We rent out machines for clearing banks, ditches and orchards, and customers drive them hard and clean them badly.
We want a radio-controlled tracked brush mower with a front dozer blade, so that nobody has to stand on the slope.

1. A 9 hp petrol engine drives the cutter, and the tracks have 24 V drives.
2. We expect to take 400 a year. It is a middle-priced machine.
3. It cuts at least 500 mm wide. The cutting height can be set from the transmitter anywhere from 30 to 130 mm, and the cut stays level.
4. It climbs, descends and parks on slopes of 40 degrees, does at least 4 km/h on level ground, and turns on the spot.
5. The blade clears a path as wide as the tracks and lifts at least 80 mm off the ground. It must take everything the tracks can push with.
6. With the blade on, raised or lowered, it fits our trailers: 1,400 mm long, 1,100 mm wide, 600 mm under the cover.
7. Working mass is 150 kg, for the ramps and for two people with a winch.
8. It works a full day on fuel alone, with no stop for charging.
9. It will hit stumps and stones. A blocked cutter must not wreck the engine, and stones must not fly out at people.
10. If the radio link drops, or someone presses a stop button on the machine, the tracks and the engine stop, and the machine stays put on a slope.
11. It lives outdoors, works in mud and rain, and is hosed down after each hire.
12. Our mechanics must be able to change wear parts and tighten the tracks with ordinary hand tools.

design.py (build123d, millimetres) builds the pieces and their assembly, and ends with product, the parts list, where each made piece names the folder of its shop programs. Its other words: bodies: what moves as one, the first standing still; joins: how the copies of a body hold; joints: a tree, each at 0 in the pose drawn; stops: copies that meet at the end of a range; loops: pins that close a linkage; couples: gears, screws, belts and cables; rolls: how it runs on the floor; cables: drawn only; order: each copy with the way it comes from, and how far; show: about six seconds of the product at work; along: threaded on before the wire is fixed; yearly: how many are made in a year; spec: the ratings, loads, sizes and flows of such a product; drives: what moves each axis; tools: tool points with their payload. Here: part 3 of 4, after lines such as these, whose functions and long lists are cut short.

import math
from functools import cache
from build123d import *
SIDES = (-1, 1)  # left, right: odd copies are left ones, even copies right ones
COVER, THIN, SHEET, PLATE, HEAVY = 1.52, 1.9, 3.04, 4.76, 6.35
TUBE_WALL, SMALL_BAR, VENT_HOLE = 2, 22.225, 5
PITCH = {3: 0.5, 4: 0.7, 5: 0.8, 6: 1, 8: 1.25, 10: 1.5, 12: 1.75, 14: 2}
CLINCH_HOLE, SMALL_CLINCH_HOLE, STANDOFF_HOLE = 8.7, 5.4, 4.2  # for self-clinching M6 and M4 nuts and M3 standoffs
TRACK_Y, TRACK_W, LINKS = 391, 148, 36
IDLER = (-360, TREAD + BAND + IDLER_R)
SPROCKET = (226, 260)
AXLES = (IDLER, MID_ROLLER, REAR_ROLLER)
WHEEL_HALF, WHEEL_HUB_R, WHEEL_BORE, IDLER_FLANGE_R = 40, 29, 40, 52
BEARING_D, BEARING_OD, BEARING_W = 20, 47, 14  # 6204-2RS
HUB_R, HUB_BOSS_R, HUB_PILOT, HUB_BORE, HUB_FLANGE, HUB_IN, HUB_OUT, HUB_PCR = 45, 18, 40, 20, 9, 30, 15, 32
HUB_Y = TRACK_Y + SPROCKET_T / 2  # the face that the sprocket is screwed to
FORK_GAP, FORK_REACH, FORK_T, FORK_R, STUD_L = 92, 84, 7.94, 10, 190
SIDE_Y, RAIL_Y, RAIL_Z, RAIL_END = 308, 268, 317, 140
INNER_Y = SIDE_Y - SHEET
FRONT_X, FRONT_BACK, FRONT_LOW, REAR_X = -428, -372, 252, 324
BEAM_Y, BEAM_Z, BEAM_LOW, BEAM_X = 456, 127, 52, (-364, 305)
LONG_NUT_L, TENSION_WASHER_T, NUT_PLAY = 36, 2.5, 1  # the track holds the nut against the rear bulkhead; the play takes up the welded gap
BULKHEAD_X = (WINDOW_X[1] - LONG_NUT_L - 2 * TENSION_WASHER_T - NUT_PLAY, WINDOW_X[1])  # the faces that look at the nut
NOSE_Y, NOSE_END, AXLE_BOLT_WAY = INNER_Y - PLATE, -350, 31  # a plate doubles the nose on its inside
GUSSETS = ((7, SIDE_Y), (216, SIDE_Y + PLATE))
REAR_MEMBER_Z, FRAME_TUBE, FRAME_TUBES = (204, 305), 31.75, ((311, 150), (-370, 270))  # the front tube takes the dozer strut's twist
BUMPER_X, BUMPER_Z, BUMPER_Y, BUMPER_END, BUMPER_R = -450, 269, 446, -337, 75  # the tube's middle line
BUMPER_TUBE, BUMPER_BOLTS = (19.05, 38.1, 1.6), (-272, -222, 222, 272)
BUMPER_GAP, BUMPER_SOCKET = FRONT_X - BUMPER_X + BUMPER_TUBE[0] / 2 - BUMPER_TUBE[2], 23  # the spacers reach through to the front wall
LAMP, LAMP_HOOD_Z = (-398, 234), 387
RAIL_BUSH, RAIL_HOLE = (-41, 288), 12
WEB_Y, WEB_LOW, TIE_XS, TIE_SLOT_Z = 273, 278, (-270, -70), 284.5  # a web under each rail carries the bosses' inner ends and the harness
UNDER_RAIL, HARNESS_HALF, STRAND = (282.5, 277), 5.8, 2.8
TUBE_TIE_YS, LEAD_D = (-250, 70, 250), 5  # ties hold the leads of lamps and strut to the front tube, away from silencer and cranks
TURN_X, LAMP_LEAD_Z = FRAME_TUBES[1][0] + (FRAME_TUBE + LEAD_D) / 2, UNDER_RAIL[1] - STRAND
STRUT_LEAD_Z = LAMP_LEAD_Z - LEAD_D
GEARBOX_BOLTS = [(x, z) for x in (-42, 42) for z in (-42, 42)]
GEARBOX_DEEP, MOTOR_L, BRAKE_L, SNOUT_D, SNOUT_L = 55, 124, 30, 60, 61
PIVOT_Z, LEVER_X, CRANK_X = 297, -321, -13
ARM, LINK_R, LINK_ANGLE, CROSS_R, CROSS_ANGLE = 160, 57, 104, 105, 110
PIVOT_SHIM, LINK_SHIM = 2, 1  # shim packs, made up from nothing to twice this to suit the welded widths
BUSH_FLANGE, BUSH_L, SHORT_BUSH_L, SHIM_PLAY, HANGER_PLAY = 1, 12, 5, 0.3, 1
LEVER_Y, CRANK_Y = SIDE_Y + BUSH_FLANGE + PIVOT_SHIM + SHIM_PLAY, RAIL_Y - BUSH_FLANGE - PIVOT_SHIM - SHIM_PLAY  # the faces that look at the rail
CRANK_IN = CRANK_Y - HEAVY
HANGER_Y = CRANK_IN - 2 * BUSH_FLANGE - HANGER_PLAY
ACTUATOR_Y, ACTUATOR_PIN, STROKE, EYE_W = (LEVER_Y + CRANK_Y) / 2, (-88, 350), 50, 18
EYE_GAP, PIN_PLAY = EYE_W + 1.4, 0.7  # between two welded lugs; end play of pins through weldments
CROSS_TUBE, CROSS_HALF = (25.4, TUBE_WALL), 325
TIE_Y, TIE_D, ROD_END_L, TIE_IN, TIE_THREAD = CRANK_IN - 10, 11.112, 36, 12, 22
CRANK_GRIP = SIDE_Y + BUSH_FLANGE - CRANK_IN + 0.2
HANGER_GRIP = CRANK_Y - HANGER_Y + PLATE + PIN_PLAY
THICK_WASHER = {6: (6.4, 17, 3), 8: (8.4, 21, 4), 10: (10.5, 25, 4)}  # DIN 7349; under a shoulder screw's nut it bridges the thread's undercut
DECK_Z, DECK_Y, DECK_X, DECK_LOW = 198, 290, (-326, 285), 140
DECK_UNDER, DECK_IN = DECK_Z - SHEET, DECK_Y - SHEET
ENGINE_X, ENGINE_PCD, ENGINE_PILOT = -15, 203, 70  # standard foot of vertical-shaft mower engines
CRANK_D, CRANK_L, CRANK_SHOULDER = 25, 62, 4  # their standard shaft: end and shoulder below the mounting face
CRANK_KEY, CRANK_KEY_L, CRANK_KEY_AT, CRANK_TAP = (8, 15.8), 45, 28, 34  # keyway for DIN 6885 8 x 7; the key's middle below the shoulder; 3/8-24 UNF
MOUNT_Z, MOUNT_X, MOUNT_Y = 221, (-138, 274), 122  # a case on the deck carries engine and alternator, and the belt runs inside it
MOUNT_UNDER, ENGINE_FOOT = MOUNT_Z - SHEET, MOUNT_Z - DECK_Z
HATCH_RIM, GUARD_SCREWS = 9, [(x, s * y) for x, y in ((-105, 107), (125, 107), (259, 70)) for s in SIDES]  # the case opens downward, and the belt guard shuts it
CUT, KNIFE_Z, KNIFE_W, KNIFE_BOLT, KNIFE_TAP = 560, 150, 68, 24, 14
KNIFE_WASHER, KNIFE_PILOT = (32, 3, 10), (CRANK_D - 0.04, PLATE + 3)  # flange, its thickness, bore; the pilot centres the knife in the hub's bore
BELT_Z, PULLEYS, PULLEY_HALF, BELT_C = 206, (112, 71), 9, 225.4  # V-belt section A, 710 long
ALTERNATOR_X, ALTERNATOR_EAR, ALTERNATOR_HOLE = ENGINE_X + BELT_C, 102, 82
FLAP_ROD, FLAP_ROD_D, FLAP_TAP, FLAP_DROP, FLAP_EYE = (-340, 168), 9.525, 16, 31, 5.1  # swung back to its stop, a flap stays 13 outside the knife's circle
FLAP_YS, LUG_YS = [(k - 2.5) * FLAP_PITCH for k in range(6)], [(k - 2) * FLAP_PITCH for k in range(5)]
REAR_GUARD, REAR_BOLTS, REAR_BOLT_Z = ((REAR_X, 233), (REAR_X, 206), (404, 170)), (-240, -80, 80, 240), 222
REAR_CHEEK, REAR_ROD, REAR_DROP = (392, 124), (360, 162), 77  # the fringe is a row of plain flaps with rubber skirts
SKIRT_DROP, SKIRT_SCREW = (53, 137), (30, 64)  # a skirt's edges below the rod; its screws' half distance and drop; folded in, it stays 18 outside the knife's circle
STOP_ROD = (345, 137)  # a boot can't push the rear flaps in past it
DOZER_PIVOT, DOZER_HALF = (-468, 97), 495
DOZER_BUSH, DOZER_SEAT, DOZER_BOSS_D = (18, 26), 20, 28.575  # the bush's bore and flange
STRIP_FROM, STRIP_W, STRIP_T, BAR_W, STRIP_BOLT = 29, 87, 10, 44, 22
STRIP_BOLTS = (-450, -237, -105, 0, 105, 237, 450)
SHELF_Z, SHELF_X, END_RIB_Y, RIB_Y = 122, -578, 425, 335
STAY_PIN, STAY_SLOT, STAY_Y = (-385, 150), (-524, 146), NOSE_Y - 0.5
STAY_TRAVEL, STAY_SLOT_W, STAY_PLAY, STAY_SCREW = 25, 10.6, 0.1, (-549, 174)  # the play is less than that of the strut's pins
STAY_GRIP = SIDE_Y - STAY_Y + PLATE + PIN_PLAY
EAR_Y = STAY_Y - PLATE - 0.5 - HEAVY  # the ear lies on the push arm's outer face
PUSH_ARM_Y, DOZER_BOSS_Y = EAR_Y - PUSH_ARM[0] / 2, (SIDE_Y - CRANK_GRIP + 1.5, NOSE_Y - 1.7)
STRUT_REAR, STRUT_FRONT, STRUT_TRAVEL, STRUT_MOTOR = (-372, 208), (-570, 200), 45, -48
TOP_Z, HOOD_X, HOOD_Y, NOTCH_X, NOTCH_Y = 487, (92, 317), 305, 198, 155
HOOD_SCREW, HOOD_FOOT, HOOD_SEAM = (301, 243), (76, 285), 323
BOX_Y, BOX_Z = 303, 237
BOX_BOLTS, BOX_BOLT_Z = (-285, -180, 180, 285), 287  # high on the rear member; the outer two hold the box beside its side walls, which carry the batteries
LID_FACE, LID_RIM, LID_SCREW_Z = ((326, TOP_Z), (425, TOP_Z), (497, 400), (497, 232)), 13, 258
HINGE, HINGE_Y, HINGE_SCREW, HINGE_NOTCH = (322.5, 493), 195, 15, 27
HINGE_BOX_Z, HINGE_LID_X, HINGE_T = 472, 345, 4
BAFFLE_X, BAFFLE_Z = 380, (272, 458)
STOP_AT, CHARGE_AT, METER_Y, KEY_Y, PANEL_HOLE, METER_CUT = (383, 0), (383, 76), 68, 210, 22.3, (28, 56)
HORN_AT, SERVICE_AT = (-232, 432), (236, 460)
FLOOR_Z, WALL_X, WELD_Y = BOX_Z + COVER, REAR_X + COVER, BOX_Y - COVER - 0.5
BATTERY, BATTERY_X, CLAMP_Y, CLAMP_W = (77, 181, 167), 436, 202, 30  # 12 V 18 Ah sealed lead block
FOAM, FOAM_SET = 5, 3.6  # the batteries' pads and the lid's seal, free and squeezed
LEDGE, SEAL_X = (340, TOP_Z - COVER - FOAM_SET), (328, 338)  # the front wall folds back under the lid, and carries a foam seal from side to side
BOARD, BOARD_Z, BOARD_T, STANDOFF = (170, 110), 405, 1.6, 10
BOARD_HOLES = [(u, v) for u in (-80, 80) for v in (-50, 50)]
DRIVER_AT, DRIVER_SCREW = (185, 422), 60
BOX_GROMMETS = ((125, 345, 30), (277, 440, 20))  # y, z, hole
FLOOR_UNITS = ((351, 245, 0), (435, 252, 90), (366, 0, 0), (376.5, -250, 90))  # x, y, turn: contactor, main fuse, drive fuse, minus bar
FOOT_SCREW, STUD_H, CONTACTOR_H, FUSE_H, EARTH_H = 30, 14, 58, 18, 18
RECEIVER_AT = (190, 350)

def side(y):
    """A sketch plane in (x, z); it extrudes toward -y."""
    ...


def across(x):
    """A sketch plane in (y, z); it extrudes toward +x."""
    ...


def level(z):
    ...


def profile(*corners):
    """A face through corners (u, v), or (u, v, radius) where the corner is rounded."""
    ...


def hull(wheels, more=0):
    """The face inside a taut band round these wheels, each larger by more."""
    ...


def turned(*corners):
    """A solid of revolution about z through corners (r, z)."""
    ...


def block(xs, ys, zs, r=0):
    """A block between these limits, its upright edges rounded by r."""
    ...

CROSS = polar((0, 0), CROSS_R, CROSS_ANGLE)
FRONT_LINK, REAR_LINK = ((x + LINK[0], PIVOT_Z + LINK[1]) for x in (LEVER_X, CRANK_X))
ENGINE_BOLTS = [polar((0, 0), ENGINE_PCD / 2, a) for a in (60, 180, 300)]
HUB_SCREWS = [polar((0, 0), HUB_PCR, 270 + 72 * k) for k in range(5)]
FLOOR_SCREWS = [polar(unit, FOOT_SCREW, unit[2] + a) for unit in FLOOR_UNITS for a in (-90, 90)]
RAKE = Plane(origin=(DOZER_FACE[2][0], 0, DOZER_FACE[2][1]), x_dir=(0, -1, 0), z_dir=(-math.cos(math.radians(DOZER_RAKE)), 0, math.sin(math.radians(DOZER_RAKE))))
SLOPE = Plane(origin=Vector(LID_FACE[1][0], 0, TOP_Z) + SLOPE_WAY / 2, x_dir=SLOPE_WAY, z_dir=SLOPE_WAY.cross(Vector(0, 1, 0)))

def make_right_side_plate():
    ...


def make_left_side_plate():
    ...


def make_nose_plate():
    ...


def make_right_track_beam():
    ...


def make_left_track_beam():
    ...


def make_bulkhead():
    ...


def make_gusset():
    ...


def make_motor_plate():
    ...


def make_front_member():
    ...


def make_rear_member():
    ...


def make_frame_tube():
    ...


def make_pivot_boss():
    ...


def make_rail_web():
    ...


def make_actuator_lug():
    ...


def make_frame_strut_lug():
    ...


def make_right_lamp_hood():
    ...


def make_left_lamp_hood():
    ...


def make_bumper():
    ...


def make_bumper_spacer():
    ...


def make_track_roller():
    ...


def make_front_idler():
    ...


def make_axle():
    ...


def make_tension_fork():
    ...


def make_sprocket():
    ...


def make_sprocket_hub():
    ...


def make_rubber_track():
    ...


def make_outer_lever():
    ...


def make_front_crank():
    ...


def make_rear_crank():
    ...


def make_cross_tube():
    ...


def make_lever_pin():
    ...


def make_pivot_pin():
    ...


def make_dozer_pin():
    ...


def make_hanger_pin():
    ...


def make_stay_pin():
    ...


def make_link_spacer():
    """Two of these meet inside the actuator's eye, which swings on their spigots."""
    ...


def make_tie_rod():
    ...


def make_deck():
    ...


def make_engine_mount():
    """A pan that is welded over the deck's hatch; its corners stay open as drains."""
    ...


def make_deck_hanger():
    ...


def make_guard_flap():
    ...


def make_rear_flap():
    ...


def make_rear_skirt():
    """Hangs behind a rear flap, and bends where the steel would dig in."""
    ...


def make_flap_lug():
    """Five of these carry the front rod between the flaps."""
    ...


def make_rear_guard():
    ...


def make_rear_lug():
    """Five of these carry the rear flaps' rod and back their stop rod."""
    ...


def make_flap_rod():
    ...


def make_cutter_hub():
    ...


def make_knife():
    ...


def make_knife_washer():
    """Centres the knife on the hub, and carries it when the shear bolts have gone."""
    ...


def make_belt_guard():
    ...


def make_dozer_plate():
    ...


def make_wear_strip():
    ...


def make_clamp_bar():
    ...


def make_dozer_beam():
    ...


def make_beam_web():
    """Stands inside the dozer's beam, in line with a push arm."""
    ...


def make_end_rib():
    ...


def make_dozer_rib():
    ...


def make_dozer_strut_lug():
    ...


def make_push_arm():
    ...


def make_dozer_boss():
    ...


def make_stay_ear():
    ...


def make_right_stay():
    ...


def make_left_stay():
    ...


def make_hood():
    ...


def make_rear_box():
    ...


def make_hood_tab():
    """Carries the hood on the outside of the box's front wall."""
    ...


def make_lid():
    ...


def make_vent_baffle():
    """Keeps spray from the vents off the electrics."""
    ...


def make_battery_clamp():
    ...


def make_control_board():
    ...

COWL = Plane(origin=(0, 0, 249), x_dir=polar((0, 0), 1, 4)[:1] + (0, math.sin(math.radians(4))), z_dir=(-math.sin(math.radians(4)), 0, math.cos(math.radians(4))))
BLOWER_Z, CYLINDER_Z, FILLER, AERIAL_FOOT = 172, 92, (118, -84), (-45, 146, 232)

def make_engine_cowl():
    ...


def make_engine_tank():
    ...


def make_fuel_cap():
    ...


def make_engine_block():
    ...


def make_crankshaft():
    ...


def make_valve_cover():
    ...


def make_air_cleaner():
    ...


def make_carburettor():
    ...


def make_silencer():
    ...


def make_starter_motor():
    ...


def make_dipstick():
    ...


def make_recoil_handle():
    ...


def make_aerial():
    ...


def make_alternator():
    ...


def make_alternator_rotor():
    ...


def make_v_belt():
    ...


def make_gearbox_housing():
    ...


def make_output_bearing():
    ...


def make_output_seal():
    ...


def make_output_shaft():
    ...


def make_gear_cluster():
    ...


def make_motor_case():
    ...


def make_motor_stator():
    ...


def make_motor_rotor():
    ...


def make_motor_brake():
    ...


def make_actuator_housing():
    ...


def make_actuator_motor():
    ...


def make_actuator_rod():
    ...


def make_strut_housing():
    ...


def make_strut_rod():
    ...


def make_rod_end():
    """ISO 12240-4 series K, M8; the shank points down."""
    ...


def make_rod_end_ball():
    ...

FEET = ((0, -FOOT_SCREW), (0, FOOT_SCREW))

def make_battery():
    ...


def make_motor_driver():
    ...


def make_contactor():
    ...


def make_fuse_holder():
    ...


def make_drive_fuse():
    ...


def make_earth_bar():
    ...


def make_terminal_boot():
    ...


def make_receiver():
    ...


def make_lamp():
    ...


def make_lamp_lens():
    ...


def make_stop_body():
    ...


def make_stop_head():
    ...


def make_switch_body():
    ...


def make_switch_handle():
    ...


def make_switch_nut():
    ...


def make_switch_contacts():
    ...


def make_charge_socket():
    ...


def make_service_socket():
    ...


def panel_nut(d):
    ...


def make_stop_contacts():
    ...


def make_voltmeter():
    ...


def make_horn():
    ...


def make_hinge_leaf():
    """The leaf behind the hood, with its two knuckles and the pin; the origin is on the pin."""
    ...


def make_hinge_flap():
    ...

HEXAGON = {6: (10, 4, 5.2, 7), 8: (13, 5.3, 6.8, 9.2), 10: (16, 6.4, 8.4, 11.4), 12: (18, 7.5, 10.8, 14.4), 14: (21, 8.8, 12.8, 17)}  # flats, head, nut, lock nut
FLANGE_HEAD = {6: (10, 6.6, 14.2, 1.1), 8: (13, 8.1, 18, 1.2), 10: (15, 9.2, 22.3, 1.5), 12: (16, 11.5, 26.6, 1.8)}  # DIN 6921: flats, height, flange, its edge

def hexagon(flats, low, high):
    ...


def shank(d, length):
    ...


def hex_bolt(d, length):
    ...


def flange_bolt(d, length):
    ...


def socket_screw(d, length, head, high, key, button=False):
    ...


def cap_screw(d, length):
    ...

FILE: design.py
def button_screw(d, length):
    return socket_screw(d, length, *{4: (7.6, 2.2, 2.5), 5: (9.5, 2.75, 3), 6: (10.5, 3.3, 4), 8: (14, 4.4, 5)}[d], True)


@cache
def shoulder_screw(d, length):
    """ISO 7379; the shoulder's end lies on z = 0."""
    m, long, neck, neck_l, head, high, key = {8: (6, 11, 4.58, 2.6, 13, 5.5, 4), 10: (8, 13, 6.25, 2.8, 16, 7, 5)}[d]
    top, tip = length + high, 0.6 * PITCH[m]
    with BuildPart() as screw:
        add(turned((0, -long), (m / 2 - tip, -long), (m / 2, tip - long), (m / 2, -neck_l), (neck / 2, -neck_l), (neck / 2, 0), (0.47 * d, 0), (d / 2, 0.03 * d), (d / 2, length - 2), (0.47 * d, length - 2),
                   (0.47 * d, length), (head / 2, length), (head / 2, top - 0.04 * head), (0.46 * head, top), (0, top)))
        with BuildSketch(level(top)):
            RegularPolygon(key / 2, 6, major_radius=False)
        extrude(amount=-0.6 * high, mode=Mode.SUBTRACT)
    return screw.part


@cache
def nut(d, kind="plain"):
    flats, _, high, lock = HEXAGON[d]
    with BuildPart() as hexnut:
        add(hexagon(flats, 0, {"thin": d / 2, "long": 3 * d}.get(kind, high)))
        if kind == "lock":
            add(turned((0, high), (0.47 * flats, high), (0.4 * flats, lock), (0, lock)))
        Hole(d / 2)
    return hexnut.part


@cache
def ring(bore, outside, high):
    with BuildPart() as plain:
        add(turned((bore / 2, 0), (outside / 2, 0), (outside / 2, high), (bore / 2, high)))
    return plain.part


@cache
def circlip(groove, t, wide, lug):
    with BuildPart() as clip:
        with BuildSketch():
            with Locations((0, 0.2 * wide)):
                Circle(groove / 2 + 0.8 * wide)
            with Locations((0, -groove / 2 - lug / 2 + 1)):
                RectangleRounded(3 * lug, lug + 1.5, 1)
            Circle(groove / 2, mode=Mode.SUBTRACT)
            Rectangle(lug, groove, align=(Align.CENTER, Align.MAX), mode=Mode.SUBTRACT)
        extrude(amount=t)
    return clip.part


@cache
def make_bush(long=BUSH_L, bore=12, flange=20):
    end, r = BUSH_FLANGE - long, bore / 2
    with BuildPart() as bush:
        add(turned((r, BUSH_FLANGE), (flange / 2, BUSH_FLANGE), (flange / 2, 0), (r + 1.02, 0), (r + 1.02, end + 0.8), (r + 0.6, end), (r, end)))
    return bush.part


@cache
def make_bearing_outer():
    with BuildPart() as outer:
        add(turned((14.35, 0.3), (20, 0.3), (20, 0), (BEARING_OD / 2, 0, 1), (BEARING_OD / 2, BEARING_W, 1), (20, BEARING_W), (20, BEARING_W - 0.3), (14.35, BEARING_W - 0.3)))
    return outer.part


@cache
def make_clinch_nut(d=6, hole=CLINCH_HOLE, body=11, high=4):
    with BuildPart() as clinch:
        add(turned((d / 2, -0.9), (hole / 2, -0.9), (hole / 2, 0), (body / 2, 0), (body / 2, high), (d / 2, high)))
    return clinch.part


@cache
def parallel_key(wide, high, long):
    with BuildPart() as key:
        with BuildSketch():
            SlotOverall(long, wide)
        extrude(amount=high)
    return key.part


@cache
def grommet(hole, bore, outside, t):
    r = outside / 2
    with BuildPart() as rubber:
        add(turned((bore / 2, 2, 0.4), (r, 2, 1.2), (r, 0), (hole / 2, 0), (hole / 2, -t), (hole / 2 + 1, -t), (hole / 2 - 0.5, -t - 4), (bore / 2, -t - 4, 0.4)))
    return rubber.part


@cache
def make_snap_bush():
    r, barb = RAIL_HOLE / 2 - 0.05, -SHEET - 0.1
    with BuildPart() as bush:
        add(turned((4.8, 1.5, 0.6), (7.5, 1.5, 0.6), (7.5, 0), (r, 0), (r, barb), (r + 0.45, barb), (r - 0.3, barb - 4), (4.8, barb - 4)))
        with Locations((0, 0, barb - 4)):
            with PolarLocations(0, 2, angular_range=180):
                Box(16, 1.5, 12, mode=Mode.SUBTRACT)  # four fingers
    return bush.part


@cache
def make_tube_plug():
    r = CROSS_TUBE[0] / 2 - CROSS_TUBE[1] + 0.02
    ribs = [p for z in (-3, -7, -11) for p in ((r - 1.5, z + 0.8), (r, z + 0.8), (r, z), (r - 1.5, z - 1))]
    with BuildPart() as plug:
        add(turned((0, 3), (CROSS_TUBE[0] / 2, 3, 2), (CROSS_TUBE[0] / 2, 0), (r - 1.5, 0), *ribs, (r - 3, -12), (r - 3, 0), (0, 0)))
    return plug.part


@cache
def make_battery_pad():
    with BuildPart() as pad:  # drawn free
        add(block((-13, 13), (-30, 30), (0, FOAM)))
    return pad.part


def make_lid_seal():
    with BuildPart() as seal:  # drawn free
        add(block(SEAL_X, (-WELD_Y, WELD_Y), (0, FOAM)))
    return seal.part


@cache
def make_harness_tie():
    """Round the harness, and through a slot of the rail's web."""
    (y, z), half = UNDER_RAIL, HARNESS_HALF
    with BuildPart() as tie:
        with BuildSketch(across(0)):
            for more, mode in ((1.2, Mode.ADD), (0, Mode.SUBTRACT)):
                inner, outer, low, high = WEB_Y - more, y + half + more, z - half - more, z + half + 0.3 + more
                add(profile((inner, high, 0.3 + more), (inner, low, 4 + more), (outer, low, 3 + more), (outer, high, 3 + more)), mode=mode)
        extrude(amount=2.4, both=True)
        add(block((-4, 4), (y + half + 0.5, y + half + 6), (z - 3, z + 3)))
    return tie.part


@cache
def make_tube_tie():
    """Round the front tube and the leads that lie on its back."""
    (x, z), r = FRAME_TUBES[1], 2 * TUBE_WALL
    reach = FRAME_TUBE / 2 - r
    leads = [(TURN_X, high, LEAD_D / 2) for high in (STRUT_LEAD_Z, LAMP_LEAD_Z)]
    bundle = [*leads, *[(x + u * reach, z + v * reach, r) for u, v in ((1, 1), (-1, 1), (-1, -1), (1, -1))]]
    with BuildPart() as tie:
        with BuildSketch(side(0)):
            add(hull(bundle, 1.2))
            add(hull(bundle), mode=Mode.SUBTRACT)
        extrude(amount=2.4, both=True)
        add(block((x - 3, x + 3), (-4, 4), (z + FRAME_TUBE / 2 + 0.5, z + FRAME_TUBE / 2 + 6)))
    return tie.part


@cache
def make_relief_tie():
    """Round the leads inside a power grommet: too large to be pulled through it."""
    with BuildPart() as tie:
        add([ring(22.4, 26, 7.6), block((-18, -12), (-6, 6), (0, 9))])
    return tie.part


@cache
def make_tension_stud():
    with BuildPart() as stud:
        add(shank(12, STUD_L))
    return stud.part


# ---------------------------------------------------------------- places
X, Y, Z = Vector(1, 0, 0), Vector(0, 1, 0), Vector(0, 0, 1)


def at(point, up, x_dir=None):
    """The place at point whose z axis is up."""
    return Plane(origin=point, z_dir=up, x_dir=x_dir or (Z * -1 if abs(Vector(up).X) > 0.9 else X)).location


def outward(s, p, y):
    """On side s at p = (x, z), y from the middle, with the z axis pointing out of the machine."""
    return at((p[0], s * y, p[1]), Y * s)


def inward(s, p, y):
    return at((p[0], s * y, p[1]), Y * -s)


def flat(s, y, p=(0, 0)):
    """For a plate that is drawn about y = 0."""
    return Pos(p[0], s * y, p[1])


def facing(s, point):
    """For a piece that is drawn for the right side, and turned round on the left."""
    return Pos(point[0], s * point[1], point[2]) * Rot(0, 0, 90 - 90 * s)


def aimed(a, b, y):
    way = Vector(b[0] - a[0], 0, b[1] - a[1]).normalized()
    return at((a[0], y, a[1]), Y.cross(way) * math.copysign(1, -way.X), way)


ENGINE, ALTERNATOR = Pos(ENGINE_X, 0, DECK_Z), Pos(ALTERNATOR_X, 0, MOUNT_Z)
CONTACTOR, MAIN_FUSE, DRIVE_FUSE, MINUS_BAR = (Pos(x, y, FLOOR_Z) * Rot(0, 0, turn) for x, y, turn in FLOOR_UNITS)
BATTERIES = [Pos(BATTERY_X, s * (BATTERY[1] / 2 + 0.1), FLOOR_Z) for s in SIDES]
FLAP_RODS = ((FLAP_ROD, DECK_Y), (REAR_ROD, DECK_IN + THIN), (STOP_ROD, DECK_IN + THIN))  # each with the face that its screws bear on
GEARMOTORS = [facing(s, (SPROCKET[0], INNER_Y, SPROCKET[1])) for s in SIDES]
HUBS = [at((SPROCKET[0], s * HUB_Y, SPROCKET[1]), Y * s) for s in SIDES]
KEY_ROLL = [Pos(SPROCKET[0], s * INNER_Y, SPROCKET[1]) * Rot(90 - 90 * s, 0, 0) for s in SIDES]  # both output shafts stand with their keys to the rear
ACTUATORS = [aimed(ACTUATOR_PIN, FRONT_LINK, s * ACTUATOR_Y) for s in SIDES]
STRUT = aimed(STRUT_REAR, STRUT_FRONT, 0)

BEARINGS = [outward(s, p, TRACK_Y + y) for y in (-WHEEL_HALF, WHEEL_HALF - BEARING_W) for p in AXLES for s in SIDES]
PIVOTS = ((LEVER_X, PIVOT_Z), (CRANK_X, PIVOT_Z))
HANGERS, CROSS_AT = [(x + ARM, z) for x, z in PIVOTS], (LEVER_X + CROSS[0], PIVOT_Z + CROSS[1])
ROD_ENDS = [aimed(a, b, s * TIE_Y) * Rot(0, -90, 0) for a, b in ((FRONT_LINK, REAR_LINK), (REAR_LINK, FRONT_LINK)) for s in SIDES]
STRIP = RAKE.location * Pos(0, -STRIP_FROM, 0)
STOP, CHARGE, KEY = Pos(*STOP_AT, TOP_Z), Pos(*CHARGE_AT, TOP_Z), SLOPE.location * Pos(0, KEY_Y, 0)
SERVICE, BEHIND = at((HOOD_X[0], *SERVICE_AT), -X), Pos(0, 0, -COVER) * Rot(180, 0, 0)
BOARD_PLACE = at((REAR_X + STANDOFF, 0, BOARD_Z), X, Y)
FORK_X, NUT_X = IDLER[0] + FORK_REACH, BULKHEAD_X[1] - TENSION_WASHER_T
LID_X, SLOT_PIN_Y = LID_FACE[2][0], EAR_Y - 0.2

if __name__ == "__main__":
    assembly = Compound(children=[
        Location() * make_left_side_plate(),  # Left side plate-1
        Location() * make_right_side_plate(),  # Right side plate-1
        *[flat(s, NOSE_Y + PLATE / 2) * make_nose_plate() for s in SIDES],  # Nose plate
        Location() * make_left_track_beam(),  # Left track beam-1
        Location() * make_right_track_beam(),  # Right track beam-1
        Location() * make_front_member(),  # Front member-1
        Location() * make_rear_member(),  # Rear member-1
        *[flat(0, 0, p) * make_frame_tube() for p in FRAME_TUBES],  # Frame tube
        *[flat(s, SIDE_Y + PLATE / 2) * make_motor_plate() for s in SIDES],  # Motor plate
        *[facing(s, (x, TRACK_Y, 0)) * make_bulkhead() for x in (BULKHEAD_X[0] - PLATE / 2, BULKHEAD_X[1] + PLATE / 2) for s in SIDES],  # Bulkhead
        *[facing(s, (x, y, BEAM_Z)) * make_gusset() for x, y in GUSSETS for s in SIDES],  # Gusset
        *[outward(s, p, SIDE_Y) * make_pivot_boss() for p in PIVOTS for s in SIDES],  # Pivot boss
        *[flat(s, WEB_Y + SHEET / 2) * make_rail_web() for s in SIDES],  # Rail web
        *[facing(s, (x, 0, 0)) * make_harness_tie() for x in TIE_XS for s in SIDES],  # Harness tie
        *[Pos(0, y, 0) * make_tube_tie() for y in TUBE_TIE_YS],  # Tube tie
        *[at((HOOD_FOOT[0], s * HOOD_FOOT[1], RAIL_Z - SHEET), -Z) * make_clinch_nut() for s in SIDES],  # Rail nut
        *[flat(s, ACTUATOR_Y + k * (EYE_GAP + PLATE) / 2, ACTUATOR_PIN) * make_actuator_lug() for k in SIDES for s in SIDES],  # Actuator lug
        *[flat(s, (EYE_GAP + PLATE) / 2) * make_frame_strut_lug() for s in SIDES],  # Frame strut lug
        Location() * make_left_lamp_hood(),  # Left lamp hood-1
        Location() * make_right_lamp_hood(),  # Right lamp hood-1
        *[Pos(LAMP[0], s * LAMP[1], RAIL_Z) * make_lamp() for s in SIDES],  # Lamp
        *[Pos(LAMP[0], s * LAMP[1], RAIL_Z) * make_lamp_lens() for s in SIDES],  # Lamp lens
        *[at((LAMP[0], s * LAMP[1], RAIL_Z - SHEET), -Z) * flange_bolt(8, 16) for s in SIDES],  # Lamp bolt
        *[Pos(RAIL_BUSH[0], s * RAIL_BUSH[1], RAIL_Z) * make_snap_bush() for s in SIDES],  # Cable bush
        Location() * make_bumper(),  # Bumper-1
        *[at((FRONT_X - BUMPER_GAP / 2, y, BUMPER_Z), X) * make_bumper_spacer() for y in BUMPER_BOLTS],  # Bumper spacer
        *[at((BUMPER_X - BUMPER_TUBE[0] / 2, y, BUMPER_Z), -X) * flange_bolt(10, 50) for y in BUMPER_BOLTS],  # Bumper bolt
        *[at((FRONT_X + SHEET, y, BUMPER_Z), X) * nut(10, "lock") for y in BUMPER_BOLTS],  # Bumper nut

        *[flat(s, TRACK_Y) * make_rubber_track() for s in SIDES],  # Rubber track
        *[outward(s, IDLER, TRACK_Y) * make_front_idler() for s in SIDES],  # Front idler
        *[outward(s, p, TRACK_Y) * make_track_roller() for p in AXLES[1:] for s in SIDES],  # Track roller
        *[outward(s, p, SIDE_Y + SHEET) * make_axle() for p in AXLES for s in SIDES],  # Axle
        *[place * make_bearing_outer() for place in BEARINGS],  # Bearing outer ring
        *[place * ring(BEARING_D, 28.6, BEARING_W) for place in BEARINGS],  # Bearing inner ring
        *[outward(s, p, TRACK_Y + y) * circlip(19, 1.2, 2.6, 4) for y in (-WHEEL_HALF - 1.25, WHEEL_HALF + 0.05) for p in AXLES for s in SIDES],  # Axle circlip
        *[way(s, p, y) * flange_bolt(12, 25) for way, y in ((inward, SIDE_Y), (outward, BEAM_Y)) for p in AXLES for s in SIDES],  # Axle bolt
        *[flat(s, TRACK_Y, IDLER) * make_tension_fork() for s in SIDES],  # Tension fork
        *[at((FORK_X - 13, s * TRACK_Y, IDLER[1]), -X) * make_tension_stud() for s in SIDES],  # Tension stud
        *[at((x, s * TRACK_Y, IDLER[1]), way) * nut(12) for x, way in ((FORK_X, -X), (FORK_X + FORK_T, X)) for s in SIDES],  # Fork nut
        *[at((NUT_X, s * TRACK_Y, IDLER[1]), -X) * nut(12, "long") for s in SIDES],  # Tension nut
        *[at((x, s * TRACK_Y, IDLER[1]), X) * ring(13, 24, TENSION_WASHER_T) for x in (BULKHEAD_X[0], NUT_X) for s in SIDES],  # Tension washer

        *[place * make_gearbox_housing() for place in GEARMOTORS],  # Gearbox housing
        *[place * Pos(0, y, 0) * make_output_bearing() for y in (0, 40) for place in GEARMOTORS],  # Output bearing
        *[place * Pos(0, SNOUT_L - 7, 0) * make_output_seal() for place in GEARMOTORS],  # Output seal
        *[place * make_output_shaft() for place in KEY_ROLL],  # Output shaft
        *[place * make_gear_cluster() for place in GEARMOTORS],  # Gear cluster
        *[place * make_motor_case() for place in GEARMOTORS],  # Motor case
        *[place * make_motor_stator() for place in GEARMOTORS],  # Motor stator
        *[place * make_motor_rotor() for place in GEARMOTORS],  # Motor rotor
        *[place * make_motor_brake() for place in GEARMOTORS],  # Motor brake
        *[outward(s, (SPROCKET[0] + x, SPROCKET[1] + z), SIDE_Y + PLATE) * flange_bolt(8, 25) for x, z in GEARBOX_BOLTS for s in SIDES],  # Gearbox bolt
        *[at((SPROCKET[0] + HUB_BORE / 2 - 3.5, s * (HUB_Y - HUB_IN + 21), SPROCKET[1]), X, Y) * parallel_key(6, 6, 32) for s in SIDES],  # Hub key
        *[place * make_sprocket_hub() for place in HUBS],  # Sprocket hub
        *[place * make_sprocket() for place in HUBS],  # Sprocket
        *[place * Pos(*p, HUB_FLANGE) * cap_screw(8, 25) for p in HUB_SCREWS for place in HUBS],  # Sprocket screw
        *[place * Pos(0, 0, HUB_OUT) * ring(15, 28, 2.5) for place in HUBS],  # Hub washer
        *[place * Pos(0, 0, HUB_OUT + 2.5) * nut(14, "lock") for place in HUBS],  # Hub nut

        *[way(s, p, y) * make_bush() for way, y in ((outward, SIDE_Y), (inward, RAIL_Y)) for p in PIVOTS for s in SIDES],  # Pivot bush
        *[way(s, p, y) * ring(12, 18, PIVOT_SHIM) for way, p, y in ((outward, PIVOTS[0], LEVER_Y - PIVOT_SHIM - SHIM_PLAY / 2), *((inward, p, CRANK_Y + PIVOT_SHIM + SHIM_PLAY / 2) for p in PIVOTS)) for s in SIDES],  # Pivot shim
        *[flat(s, LEVER_Y + HEAVY / 2, PIVOTS[0]) * make_outer_lever() for s in SIDES],  # Outer lever
        *[flat(s, CRANK_Y - HEAVY / 2, PIVOTS[0]) * make_front_crank() for s in SIDES],  # Front crank
        flat(0, 0, CROSS_AT) * make_cross_tube(),  # Cross tube-1
        *[outward(s, CROSS_AT, CROSS_HALF) * make_tube_plug() for s in SIDES],  # Tube plug
        *[flat(s, CRANK_Y - HEAVY / 2, PIVOTS[1]) * make_rear_crank() for s in SIDES],  # Rear crank
        *[outward(s, PIVOTS[0], LEVER_Y + HEAVY) * make_lever_pin() for s in SIDES],  # Lever pin
        *[outward(s, PIVOTS[1], SIDE_Y + BUSH_FLANGE) * make_pivot_pin() for s in SIDES],  # Pivot pin
        *[outward(s, DOZER_PIVOT, SIDE_Y) * make_dozer_pin() for s in SIDES],  # Dozer pin
        *[inward(s, DOZER_PIVOT, SIDE_Y - CRANK_GRIP - 0.05) * circlip(17, 1.2, 2.4, 3.9) for s in SIDES],  # Dozer circlip
        *[way(s, p, y) * make_bush(SHORT_BUSH_L) for way, y in ((outward, HANGER_Y), (inward, CRANK_IN)) for p in HANGERS for s in SIDES],  # Hanger bush
        *[outward(s, p, CRANK_Y) * make_hanger_pin() for p in HANGERS for s in SIDES],  # Hanger pin
        *[outward(s, STAY_PIN, SIDE_Y) * make_stay_pin() for s in SIDES],  # Stay pin
        *[inward(s, p, y - 0.05) * circlip(11.5, 1, 1.8, 3.3) for p, y in ((PIVOTS[0], CRANK_IN - PIN_PLAY), (PIVOTS[1], CRANK_IN - 0.2), (STAY_PIN, SIDE_Y - STAY_GRIP)) for s in SIDES],  # Pin circlip
        *[inward(s, p, CRANK_Y - HANGER_GRIP - 0.05) * circlip(11.5, 1, 1.8, 3.3) for p in HANGERS for s in SIDES],  # Pin circlip
        *[place * make_actuator_housing() for place in ACTUATORS],  # Actuator housing
        *[place * make_actuator_motor() for place in ACTUATORS],  # Actuator motor
        *[place * make_actuator_rod() for place in ACTUATORS],  # Actuator rod
        *[outward(s, ACTUATOR_PIN, ACTUATOR_Y - 15) * shoulder_screw(8, 30) for s in SIDES],  # Actuator pin
        *[inward(s, ACTUATOR_PIN, ACTUATOR_Y - 15) * ring(*THICK_WASHER[6]) for s in SIDES],  # Actuator washer
        *[inward(s, ACTUATOR_PIN, ACTUATOR_Y - 15 - THICK_WASHER[6][2]) * nut(6, "lock") for s in SIDES],  # Actuator nut
        *[way(s, FRONT_LINK, ACTUATOR_Y) * make_link_spacer() for way in (inward, outward) for s in SIDES],  # Link spacer
        *[way(s, FRONT_LINK, y) * ring(8, 14, LINK_SHIM) for way, y in ((outward, CRANK_Y), (inward, LEVER_Y)) for s in SIDES],  # Link shim
        *[outward(s, FRONT_LINK, LEVER_Y + HEAVY) * hex_bolt(8, 90) for s in SIDES],  # Link bolt
        *[outward(s, REAR_LINK, CRANK_Y) * hex_bolt(8, 35) for s in SIDES],  # Crank bolt
        *[inward(s, p, CRANK_IN) * nut(8, "thin") for p in (FRONT_LINK, REAR_LINK) for s in SIDES],  # Link thin nut
        *[inward(s, p, TIE_Y - 6) * nut(8, "lock") for p in (FRONT_LINK, REAR_LINK) for s in SIDES],  # Link nut
        *[place * make_rod_end() for place in ROD_ENDS],  # Rod end
        *[place * make_rod_end_ball() for place in ROD_ENDS],  # Rod end ball
        *[place * at((0, 0, -ROD_END_L), -Z) * nut(8, "thin") for place in ROD_ENDS],  # Tie nut
        *[at(((FRONT_LINK[0] + REAR_LINK[0]) / 2, s * TIE_Y, FRONT_LINK[1]), X) * make_tie_rod() for s in SIDES],  # Tie rod

        Location() * make_deck(),  # Deck-1
        *[flat(s, HANGER_Y - PLATE / 2) * make_deck_hanger() for s in SIDES],  # Deck hanger
        Location() * make_engine_mount(),  # Engine mount-1
        *[flat(1, y) * make_flap_lug() for y in LUG_YS],  # Flap lug
        *[flat(1, y, FLAP_ROD) * make_guard_flap() for y in FLAP_YS],  # Guard flap
        Location() * make_rear_guard(),  # Rear guard-1
        *[flat(1, y) * make_rear_lug() for y in LUG_YS],  # Rear lug
        *[flat(1, y, REAR_ROD) * make_rear_flap() for y in FLAP_YS],  # Rear flap
        *[flat(1, y, REAR_ROD) * make_rear_skirt() for y in FLAP_YS],  # Rear skirt
        *[at((REAR_ROD[0] - FLAP_EYE + STRIP_T, y + s * SKIRT_SCREW[0], REAR_ROD[1] - SKIRT_SCREW[1]), X) * flange_bolt(6, 20) for y in FLAP_YS for s in SIDES],  # Skirt screw
        *[at((REAR_ROD[0] - FLAP_EYE - THIN, y + s * SKIRT_SCREW[0], REAR_ROD[1] - SKIRT_SCREW[1]), -X) * nut(6, "lock") for y in FLAP_YS for s in SIDES],  # Skirt nut
        *[outward(1, p, 0) * make_flap_rod() for p, _ in FLAP_RODS],  # Flap rod
        *[outward(s, p, y) * button_screw(6, 16) for p, y in FLAP_RODS for s in SIDES],  # Flap screw
        *[at((REAR_X + THIN, y, REAR_BOLT_Z), X) * flange_bolt(8, 20) for y in REAR_BOLTS],  # Rear guard bolt
        *[at((REAR_X - SHEET, y, REAR_BOLT_Z), -X) * nut(8, "lock") for y in REAR_BOLTS],  # Rear guard nut
        ENGINE * make_engine_block(),  # Engine block-1
        ENGINE * make_crankshaft(),  # Crankshaft-1
        ENGINE * make_engine_tank(),  # Engine tank-1
        ENGINE * make_engine_cowl(),  # Engine cowl-1
        ENGINE * Pos(*FILLER, 286) * make_fuel_cap(),  # Fuel cap-1
        ENGINE * make_valve_cover(),  # Valve cover-1
        ENGINE * make_air_cleaner(),  # Air cleaner-1
        ENGINE * make_carburettor(),  # Carburettor-1
        ENGINE * make_silencer(),  # Silencer-1
        ENGINE * make_starter_motor(),  # Starter motor-1
        ENGINE * Pos(38, 165, 186) * make_dipstick(),  # Dipstick-1
        ENGINE * COWL.location * Pos(97, 88, 0) * Rot(0, 0, -50) * make_recoil_handle(),  # Recoil handle-1
        ENGINE * Pos(*AERIAL_FOOT) * make_aerial(),  # Aerial-1
        *[at((ENGINE_X + x, y, MOUNT_UNDER), -Z) * flange_bolt(10, 25) for x, y in ENGINE_BOLTS],  # Engine bolt
        ALTERNATOR * make_alternator(),  # Alternator-1
        ALTERNATOR * make_alternator_rotor(),  # Alternator rotor-1
        *[place * make_terminal_boot() for place in (ALTERNATOR * Pos(24, 18, 128), ENGINE * at((108, -126, 110), X))],  # Terminal boot
        *[at((ALTERNATOR_X, s * ALTERNATOR_EAR, MOUNT_UNDER), -Z) * flange_bolt(8, 20) for s in SIDES],  # Alternator bolt
        at((ENGINE_X, CRANK_D / 2 - 4, MOUNT_Z - CRANK_SHOULDER - CRANK_KEY_AT), Y, Z) * parallel_key(8, 7, CRANK_KEY_L),  # Crank key-1
        Pos(ENGINE_X, 0, KNIFE_Z + PLATE) * Rot(0, 0, 90) * make_cutter_hub(),  # Cutter hub-1
        Pos(ENGINE_X, 0, BELT_Z) * make_v_belt(),  # V-belt-1
        Location() * make_belt_guard(),  # Belt guard-1
        *[at((*p, DECK_UNDER - COVER), -Z) * flange_bolt(6, 10) for p in GUARD_SCREWS],  # Guard screw
        *[Pos(*p, DECK_Z) * make_clinch_nut() for p in GUARD_SCREWS],  # Guard nut
        Pos(ENGINE_X, 0, KNIFE_Z) * make_knife(),  # Knife-1
        *[at((ENGINE_X + s * KNIFE_BOLT, 0, KNIFE_Z), -Z) * hex_bolt(6, 16) for s in SIDES],  # Knife bolt
        Pos(ENGINE_X, 0, KNIFE_Z) * make_knife_washer(),  # Knife washer-1
        at((ENGINE_X, 0, KNIFE_Z - KNIFE_WASHER[1]), -Z) * flange_bolt(9.525, 31.75),  # Crankshaft bolt-1

        Location() * make_dozer_plate(),  # Dozer plate-1
        Location() * make_dozer_beam(),  # Dozer beam-1
        *[flat(s, PUSH_ARM_Y) * make_beam_web() for s in SIDES],  # Beam web
        *[flat(s, END_RIB_Y + SHEET / 2) * make_end_rib() for s in SIDES],  # End rib
        *[flat(s, RIB_Y) * make_dozer_rib() for s in SIDES],  # Dozer rib
        *[flat(s, (EYE_GAP + PLATE) / 2) * make_dozer_strut_lug() for s in SIDES],  # Dozer strut lug
        *[flat(s, PUSH_ARM_Y, DOZER_PIVOT) * make_push_arm() for s in SIDES],  # Push arm
        *[outward(s, DOZER_PIVOT, sum(DOZER_BOSS_Y) / 2) * make_dozer_boss() for s in SIDES],  # Dozer boss
        *[way(s, DOZER_PIVOT, y) * make_bush(BUSH_L, *DOZER_BUSH) for way, y in zip((inward, outward), DOZER_BOSS_Y) for s in SIDES],  # Dozer bush
        *[flat(s, EAR_Y + HEAVY / 2, STAY_SLOT) * make_stay_ear() for s in SIDES],  # Stay ear
        STRIP * make_wear_strip(),  # Wear strip-1
        STRIP * Pos(0, 0, STRIP_T) * make_clamp_bar(),  # Clamp bar-1
        *[STRIP * Pos(y, -STRIP_BOLT, STRIP_T + SHEET) * button_screw(8, 30) for y in STRIP_BOLTS],  # Strip bolt
        *[STRIP * at((y, -STRIP_BOLT, -SHEET), -Z) * nut(8, "lock") for y in STRIP_BOLTS],  # Strip nut
        Location() * make_left_stay(),  # Left stay-1
        Location() * make_right_stay(),  # Right stay-1
        *[outward(s, STAY_SCREW, STAY_Y) * flange_bolt(6, 16) for s in SIDES],  # Stay screw
        *[inward(s, STAY_SCREW, STAY_Y - PLATE) * nut(6, "lock") for s in SIDES],  # Stay nut
        *[outward(s, STAY_SLOT, SLOT_PIN_Y) * shoulder_screw(10, 16) for s in SIDES],  # Slot pin
        *[inward(s, STAY_SLOT, SLOT_PIN_Y + 16) * ring(*THICK_WASHER[10]) for s in SIDES],  # Slot washer
        *[inward(s, STAY_SLOT, SLOT_PIN_Y) * ring(*THICK_WASHER[8]) for s in SIDES],  # Slot nut washer
        *[inward(s, STAY_SLOT, SLOT_PIN_Y - THICK_WASHER[8][2]) * nut(8, "lock") for s in SIDES],  # Slot nut
        STRUT * make_strut_housing(),  # Strut housing-1
        STRUT * make_strut_rod(),  # Strut rod-1
        *[inward(1, p, 15) * shoulder_screw(10, 30) for p in (STRUT_REAR, STRUT_FRONT)],  # Strut pin
        *[outward(1, p, 15) * ring(*THICK_WASHER[8]) for p in (STRUT_REAR, STRUT_FRONT)],  # Strut washer
        *[outward(1, p, 15 + THICK_WASHER[8][2]) * nut(8, "lock") for p in (STRUT_REAR, STRUT_FRONT)],  # Strut nut

        Location() * make_rear_box(),  # Rear box-1
        *[flat(s, HOOD_SCREW[1]) * make_hood_tab() for s in SIDES],  # Hood tab
        *[at((WALL_X, y, BOX_BOLT_Z), X) * flange_bolt(8, 20) for y in BOX_BOLTS],  # Box bolt
        *[at((REAR_X - SHEET, y, BOX_BOLT_Z), -X) * nut(8, "lock") for y in BOX_BOLTS],  # Box nut
        *[facing(s, (BAFFLE_X, BOX_Y - COVER, 0)) * make_vent_baffle() for s in SIDES],  # Vent baffle
        *[outward(s, (BAFFLE_X, z), BOX_Y) * flange_bolt(6, 10) for z in BAFFLE_Z for s in SIDES],  # Baffle screw
        *[inward(s, (BAFFLE_X, z), BOX_Y - 2 * COVER) * make_clinch_nut() for z in BAFFLE_Z for s in SIDES],  # Clinch nut
        *[at(p, -Z) * make_clinch_nut() for x, y, z in ((*HOOD_SCREW, TOP_Z - 2 * COVER), (BATTERY_X, CLAMP_Y, BOX_Z)) for p in ((x, -y, z), (x, y, z))],  # Clinch nut
        at((LID_X - 2 * COVER, 0, LID_SCREW_Z), -X) * make_clinch_nut(),  # Clinch nut-9
        at((HOOD_X[0] + COVER, *HORN_AT), X) * make_clinch_nut(),  # Clinch nut-10
        *[at((WALL_X, s * BOX_GROMMETS[0][0], BOX_GROMMETS[0][1]), X) * grommet(30, 24, 35, COVER) for s in SIDES],  # Power grommet
        *[at((WALL_X, s * BOX_GROMMETS[1][0], BOX_GROMMETS[1][1]), X) * grommet(20, 15, 24, COVER) for s in SIDES],  # Harness grommet
        *[place * make_battery() for place in BATTERIES],  # Battery
        Pos(BATTERY_X, 0, FLOOR_Z) * make_battery_clamp(),  # Battery clamp-1
        *[at((BATTERY_X, s * BATTERY[1] / 2, FLOOR_Z + BATTERY[2] + FOAM_SET), -Z) * make_battery_pad() for s in SIDES],  # Battery pad
        Pos(0, 0, LEDGE[1]) * make_lid_seal(),  # Lid seal-1
        *[at((WALL_X + 2, s * BOX_GROMMETS[0][0], BOX_GROMMETS[0][1]), X) * make_relief_tie() for s in SIDES],  # Relief tie
        *[Pos(BATTERY_X, s * CLAMP_Y, FLOOR_Z + SHEET) * flange_bolt(6, 10) for s in SIDES],  # Clamp screw
        *[at((REAR_X, u, BOARD_Z + v), X) * ring(3, STANDOFF_HOLE, STANDOFF) for u, v in BOARD_HOLES],  # Standoff
        BOARD_PLACE * make_control_board(),  # Control board-1
        *[BOARD_PLACE * Pos(u, v, BOARD_T) * cap_screw(3, 8) for u, v in BOARD_HOLES],  # Board screw
        *[at((REAR_X, s * DRIVER_AT[0], DRIVER_AT[1]), -X) * make_motor_driver() for s in SIDES],  # Motor driver
        CONTACTOR * make_contactor(),  # Contactor-1
        MAIN_FUSE * make_fuse_holder(),  # Main fuse-1
        DRIVE_FUSE * make_drive_fuse(),  # Drive fuse-1
        MINUS_BAR * make_earth_bar(),  # Minus bar-1
        at((WALL_X, *RECEIVER_AT), X) * make_receiver(),  # Receiver-1
        *[at((WALL_X, s * DRIVER_AT[0] + k * DRIVER_SCREW, DRIVER_AT[1]), X) * button_screw(5, 12) for s in SIDES for k in SIDES],  # Unit screw
        *[at((*p, BOX_Z), -Z) * button_screw(5, 12) for p in FLOOR_SCREWS],  # Unit screw
        *[at((REAR_X, RECEIVER_AT[0] + k * FOOT_SCREW, RECEIVER_AT[1]), -X) * button_screw(5, 12) for k in SIDES],  # Unit screw

        Location() * make_hood(),  # Hood-1
        *[Pos(x, s * y, z) * flange_bolt(6, 10) for x, y, z in ((*HOOD_SCREW, TOP_Z), (*HOOD_FOOT, RAIL_Z + COVER)) for s in SIDES],  # Hood screw
        at((HOOD_X[0], *HORN_AT), -X) * make_horn(),  # Horn-1
        at((HOOD_X[0] - 2.5, *HORN_AT), -X) * flange_bolt(6, 10),  # Horn screw-1
        SERVICE * make_service_socket(),  # Service socket-1
        SERVICE * BEHIND * panel_nut(16),  # Service socket nut-1
        Location() * make_lid(),  # Lid-1
        *[flat(s, HINGE_Y, HINGE) * make_hinge_leaf() for s in SIDES],  # Hinge leaf
        *[flat(s, HINGE_Y, HINGE) * make_hinge_flap() for s in SIDES],  # Hinge flap
        *[at((WALL_X, s * HINGE_Y + k * HINGE_SCREW, HINGE_BOX_Z), X) * button_screw(4, 6) for s in SIDES for k in SIDES],  # Hinge screw
        *[Pos(HINGE_LID_X, s * HINGE_Y + k * HINGE_SCREW, TOP_Z + HINGE_T) * button_screw(4, 8) for s in SIDES for k in SIDES],  # Lid hinge screw
        *[at((HINGE_LID_X, s * HINGE_Y + k * HINGE_SCREW, TOP_Z - COVER), -Z) * make_clinch_nut(4, SMALL_CLINCH_HOLE, 7.9, 2) for s in SIDES for k in SIDES],  # Lid hinge nut
        at((LID_X, 0, LID_SCREW_Z), X) * cap_screw(6, 10),  # Lid screw-1
        STOP * make_stop_body(),  # Stop button body-1
        STOP * make_stop_head(),  # Stop button head-1
        STOP * BEHIND * panel_nut(22),  # Stop button nut-1
        STOP * make_stop_contacts(),  # Stop button contacts-1
        KEY * make_switch_body(),  # Main switch body-1
        KEY * make_switch_handle(),  # Main switch handle-1
        KEY * Pos(0, 0, 2 - COVER) * make_switch_nut(),  # Main switch nut-1
        KEY * make_switch_contacts(),  # Main switch contacts-1
        CHARGE * make_charge_socket(),  # Charging socket-1
        CHARGE * BEHIND * panel_nut(22),  # Charging socket nut-1
        SLOPE.location * Pos(0, METER_Y, 0) * make_voltmeter(),  # Voltmeter-1
    ])


# ---------------------------------------------------------------- the product
ORANGE, BLACK, ZINC = "#f85c0a paint", "black paint", "zinc steel"
S235, S355, DC01, IRON, C45, TURNING = "mild steel S235", "structural steel S355", "steel DC01", "ductile iron", "steel C45", "free-cutting steel 11SMnPb30"
GEARMOTOR = "brushless gear motor 24 V 1000 W 3200 rpm with Hall sensors, two-stage spur reducer 20:1 and spring brake 4 N m with hand release"
PETROL = "petrol engine RATO RV225, 225 cc, 9 hp, vertical shaft 25 x 62 mm, 24 V electric and recoil start"
GENERATOR = "alternator 28 V 80 A with avalanche rectifier, regulator and V-pulley"
ACTUATOR = "electric linear actuator 24 V, 1500 N, 6 mm/s, stroke 50, with limit switches"
RAM = "electric linear actuator 24 V, 4000 N, holds 6000 N, 5 mm/s, stroke 45, with limit switches and dirt sleeve"
WHEEL_BEARING = "deep groove ball bearing 6204-2RS, 20 x 47 x 14, sealed"
BALL_END = "female rod end M8, right-hand, bore 8, 10 kN"
E_STOP = "emergency stop button 22 mm, 36 mm head, twist release, 2 NC"
SELECTOR = "panel selector switch 22 mm, 2 positions, maintained, 1 NO"
CHARGER = "panel charging socket 22 mm, 24 V 5 A, with screw cap"
SERVICE_PORT = "panel socket 16 mm, 4 pins, serial port for settings and updates, with rubber cover"
WORK_LAMP = "LED work lamp 24 V 18 W, IP67"
TORQUE_HINGE = "torque hinge 50 mm, 3 N m, for M4"


def n(name, *numbers):
    """The names of these copies."""
    return [f"{name}-{k}" for k in numbers or (1,)]


def upto(name, count, first=1, step=1):
    return n(name, *range(first, count + 1, step))


def one(*names):
    return [f"{name}-1" for name in names]


def made(material, finish, *names):
    return {name: {"folder": name.lower().replace(" ", "_"), "material": material, "finish": finish} for name in names}


def thread(male, d, a, b, pitch=None):
    return {"male": male, "d": d, "pitch": pitch or PITCH[d], "from": list(a), "to": list(b)}


def holes(d, depth, *points):
    return [thread(False, d, (*p, 0), (*p, depth)) for p in points]


def bought(what, material, finish, grams, threads=None, **more):
    return {"bought": what, "material": material, "finish": finish, "grams": grams, **({"threads": threads} if threads else {}), **more}

def standard(what, *names, finish=ZINC):
    return {name: {"bought": what, "finish": finish} for name in names}


def flanged(d, length, *names):
    grams = round((0.6 * FLANGE_HEAD[d][0] ** 2 * FLANGE_HEAD[d][1] + d * d * length) * 0.0068 + d * 0.3)
    return {name: bought(f"hex flange bolt M{d} x {length}, class 8.8, zinc plated, DIN 6921", "steel, class 8.8", "#b8a060 zinc steel", grams, [thread(True, d, (0, 0, 0), (0, 0, -length))]) for name in names}


def shouldered(d, length, m, neck, long, grams):
    return bought(f"shoulder screw {d} x {length}, M{m}, ISO 7379, 12.9, zinc flake coated", "alloy steel 12.9", "zinc flake steel", grams, [thread(True, m, (0, 0, -neck), (0, 0, -long))])


def barrel(d):
    return [thread(True, d, (0, 0, 0), (0, 0, -14), 1.5)]


def ring_nut(what, d):
    return bought(what, "pa6", "grey plastic", 3, [thread(False, d, (0, 0, 0), (0, 0, 5), 1.5)])


HINGE_DROP = HINGE_BOX_Z - HINGE[1]
PIECES = {
    **made(S355, ORANGE, "Left side plate", "Right side plate", "Left track beam", "Right track beam", "Dozer plate"),
    **made(S235, ORANGE, "Front member", "Rear member", "Nose plate", "Frame tube", "Rail web", "Motor plate", "Bulkhead", "Gusset", "Pivot boss",
           "Actuator lug", "Frame strut lug", "Left lamp hood", "Right lamp hood", "Dozer beam", "Beam web", "End rib", "Dozer rib", "Dozer strut lug", "Push arm", "Dozer boss", "Stay ear"),
    **made(DC01, ORANGE, "Hood", "Rear box", "Hood tab", "Lid"),
    **made(S235, BLACK, "Bumper", "Tension fork", "Outer lever", "Front crank", "Rear crank", "Cross tube", "Deck", "Deck hanger", "Engine mount", "Flap lug", "Rear guard", "Rear lug",
           "Clamp bar", "Left stay", "Right stay", "Battery clamp"),
    **made(DC01, BLACK, "Guard flap", "Rear flap", "Belt guard", "Vent baffle"),
    **made(IRON, ZINC, "Track roller", "Front idler", "Sprocket hub"),
    **made(S355, BLACK, "Sprocket"),
    **made(C45, ZINC, "Axle", "Lever pin", "Pivot pin", "Dozer pin", "Hanger pin", "Stay pin", "Knife washer"),
    **made(TURNING, ZINC, "Link spacer", "Tie rod", "Flap rod", "Cutter hub"),
    **made(TURNING, BLACK, "Bumper spacer"),
    **made("alloy steel 42CrMo4", "blackened steel", "Knife"),
    **made("rubber NR", "black rubber", "Wear strip", "Rear skirt"),
    **made("FR4", "green plastic", "Control board"),
    "Rubber track": bought("rubber track 148 x 55 x 36 with steel cords and cores", "rubber", "#2b2b2d rubber", 8200, flexible=True),
    "Gearbox housing": bought(GEARMOTOR, "aluminium", BLACK, 1500, [thread(False, 8, (x, 0, z), (x, -22, z)) for x, z in GEARBOX_BOLTS]),
    "Output bearing": bought(GEARMOTOR, "bearing steel", "steel", 80),
    "Output seal": bought(GEARMOTOR, "rubber NBR", "black rubber", 10),
    "Output shaft": bought(GEARMOTOR, "case-hardened steel", "steel", 1250, [thread(True, 14, (0, HUB_Y + HUB_OUT - INNER_Y - 1, 0), (0, HUB_Y + HUB_OUT - INNER_Y + 22, 0))]),
    "Gear cluster": bought(GEARMOTOR, "case-hardened steel", "steel", 450),
    "Motor case": bought(GEARMOTOR, "aluminium", "aluminium", 750),
    "Motor stator": bought(GEARMOTOR, "electrical steel and copper", "copper", 1550),
    "Motor rotor": bought(GEARMOTOR, "steel and magnets", "steel", 850),
    "Motor brake": bought(GEARMOTOR, "steel", BLACK, 520),
    "Actuator housing": bought(ACTUATOR, "aluminium and zinc", "aluminium", 430),
    "Actuator motor": bought(ACTUATOR, "steel", "#c9c6bd paint", 400),
    "Actuator rod": bought(ACTUATOR, "stainless steel", "chrome", 220),
    "Strut housing": bought(RAM, "aluminium and steel", BLACK, 1250),
    "Strut rod": bought(RAM, "steel", BLACK, 400),
    "Engine block": bought(PETROL, "aluminium", "#55565a paint", 6200, [thread(False, 10, (*p, ENGINE_FOOT), (*p, ENGINE_FOOT + 26)) for p in ENGINE_BOLTS]),
    "Crankshaft": bought(PETROL, "forged steel", "steel", 3600, [thread(False, 9.525, (0, 0, ENGINE_FOOT - CRANK_L), (0, 0, ENGINE_FOOT - CRANK_L + CRANK_TAP), 1.058)]),
    "Engine tank": bought(PETROL, "HDPE", "#151517 plastic", 750, [thread(False, 6, AERIAL_FOOT, (*AERIAL_FOOT[:2], AERIAL_FOOT[2] - 15))]),
    "Engine cowl": bought(PETROL, "PP", "#232326 plastic", 700),
    "Fuel cap": bought(PETROL, "PA6", "black plastic", 40),
    "Valve cover": bought(PETROL, "steel", ZINC, 150),
    "Air cleaner": bought(PETROL, "PP", "#1c1c1f plastic", 330),
    "Carburettor": bought(PETROL, "zinc", "aluminium", 380),
    "Silencer": bought(PETROL, "steel", BLACK, 950),
    "Starter motor": bought(PETROL, "steel", BLACK, 950),
    "Dipstick": bought(PETROL, "PA6", "#e8923a plastic", 30),
    "Recoil handle": bought(PETROL, "PP", "black plastic", 30),
    "Alternator": bought(GENERATOR, "aluminium and steel", "aluminium", 2450, holes(8, 22, (0, -ALTERNATOR_EAR), (0, ALTERNATOR_EAR))),
    "Alternator rotor": bought(GENERATOR, "steel and copper", "steel", 1750),
    "V-belt": bought("cogged V-belt AX, 13 x 8, inside length 710", "rubber", "black rubber", 72, flexible=True),  # 200 N at 19 m/s; drawn without its cogs, and with the flanks that it has round the pulleys
    "Aerial": bought("whip aerial 2.4 GHz on an M6 stud", "steel and rubber", "black rubber", 20, [thread(True, 6, (0, 0, 0), (0, 0, -12))]),
    "Battery": bought("sealed lead battery 12 V 18 Ah, 181 x 77 x 167, M5 bolt terminals, 270 A for 5 s", "lead and ABS", "dark grey plastic", 5200),
    "Motor driver": bought("brushless motor driver 24 V, 50 A rated, 100 A peak, potted IP67, with brake output, supply current limit, and braking in the windings above 28.8 V", "aluminium", "aluminium", 480,
                           holes(5, 12, (0, -DRIVER_SCREW), (0, DRIVER_SCREW))),
    "Contactor": bought("DC contactor 200 A, coil 24 V", "PA6 and copper", "black plastic", 330, holes(5, 12, *FEET)),
    "Main fuse": bought("battery fuse block 32 V on one bus: MEGA fuse 200 A, MIDI fuse 100 A, blade fuse 15 A", "PA6 and copper", "#c0281e plastic", 190, holes(5, 12, *FEET)),
    "Drive fuse": bought("two-way fuse block 32 V on one bus, with two MIDI fuses 100 A", "PA6 and copper", "#c0281e plastic", 100, holes(5, 12, *FEET)),
    "Minus bar": bought("bus bar 250 A with four M8 studs 22 apart", "PA6 and brass", "black plastic", 150, holes(5, 12, *FEET)),
    "Terminal boot": bought("push-on rubber boot for an M8 stud", "rubber", "#c0281e rubber", 4),
    "Receiver": bought("radio receiver 2.4 GHz, 5 V, 500 m, serial output, and a servo output that falls silent on failsafe", "ABS", "dark grey plastic", 25, holes(5, 12, *FEET)),
    "Lamp": bought(WORK_LAMP, "aluminium", BLACK, 190, holes(8, 18, (0, 0))),
    "Lamp lens": bought(WORK_LAMP, "PC", "chrome", 15),
    "Horn": bought("horn 24 V 1 A on a strap", "steel", "black plastic", 90),
    "Voltmeter": bought("panel battery voltmeter and hour meter 24 V, snap-in, cut-out 56 x 28", "ABS", "dark grey plastic", 25),
    "Stop button body": bought(E_STOP, "pa6", "yellow plastic", 18, barrel(22)),
    "Stop button head": bought(E_STOP, "pa6", "red plastic", 12),
    "Stop button nut": ring_nut(E_STOP, 22),
    "Stop button contacts": bought(E_STOP, "pa6", "grey plastic", 28),
    "Main switch body": bought(SELECTOR, "pa6", "chrome", 12, [thread(True, 22, (0, 0, -2), (0, 0, -16), 1.5)]),
    "Main switch handle": bought(SELECTOR, "pa6", "black plastic", 7),
    "Main switch nut": bought(SELECTOR, "pa6", "grey plastic", 2.5, [thread(False, 22, (0, 0, -2), (0, 0, -7), 1.5)]),
    "Main switch contacts": bought(SELECTOR, "pa6", "grey plastic", 20),
    "Charging socket": bought(CHARGER, "pa6", "black plastic", 35, barrel(22)),
    "Charging socket nut": ring_nut(CHARGER, 22),
    "Service socket": bought(SERVICE_PORT, "pa6", "black rubber", 12, barrel(16)),
    "Service socket nut": ring_nut(SERVICE_PORT, 16),
    "Hinge leaf": bought(TORQUE_HINGE, "zinc", BLACK, 45, [thread(False, 4, (REAR_X - HINGE[0], s * HINGE_SCREW, HINGE_DROP), (REAR_X - HINGE[0] - 5, s * HINGE_SCREW, HINGE_DROP)) for s in SIDES]),
    "Hinge flap": bought(TORQUE_HINGE, "zinc", BLACK, 45),
    "Rod end": bought(BALL_END, ZINC, ZINC, 33, [thread(False, 8, (0, 0, -ROD_END_L), (0, 0, 16 - ROD_END_L))]),
    "Rod end ball": bought(BALL_END, "bearing steel", "chrome", 10),
    "Pivot bush": bought("flanged plain bush 12 x 14 x 12, flange 20, plastic", "filled pa6 with solid lubricant", "dark grey plastic", 1),
    "Dozer bush": bought("flanged plain bush 18 x 20 x 12, flange 26, plastic", "filled pa6 with solid lubricant", "dark grey plastic", 1.4),
    "Hanger bush": bought("flanged plain bush 12 x 14 x 5, flange 20, plastic", "filled pa6 with solid lubricant", "dark grey plastic", 0.5),
    "Pivot shim": bought("pack of shim rings DIN 988 12 x 18, 2 thick", "steel", "bright steel", 2.2),
    "Link shim": bought("pack of shim rings DIN 988 8 x 14, 1 thick", "steel", "bright steel", 0.8),
    "Axle circlip": bought("shaft circlip DIN 471 20 x 1.2, groove 19 x 1.3", "spring steel", "blackened spring steel", 1.3, flexible=True),
    "Pin circlip": bought("shaft circlip DIN 471 12 x 1, groove 11.5 x 1.1", "spring steel", "blackened spring steel", 0.5, flexible=True),
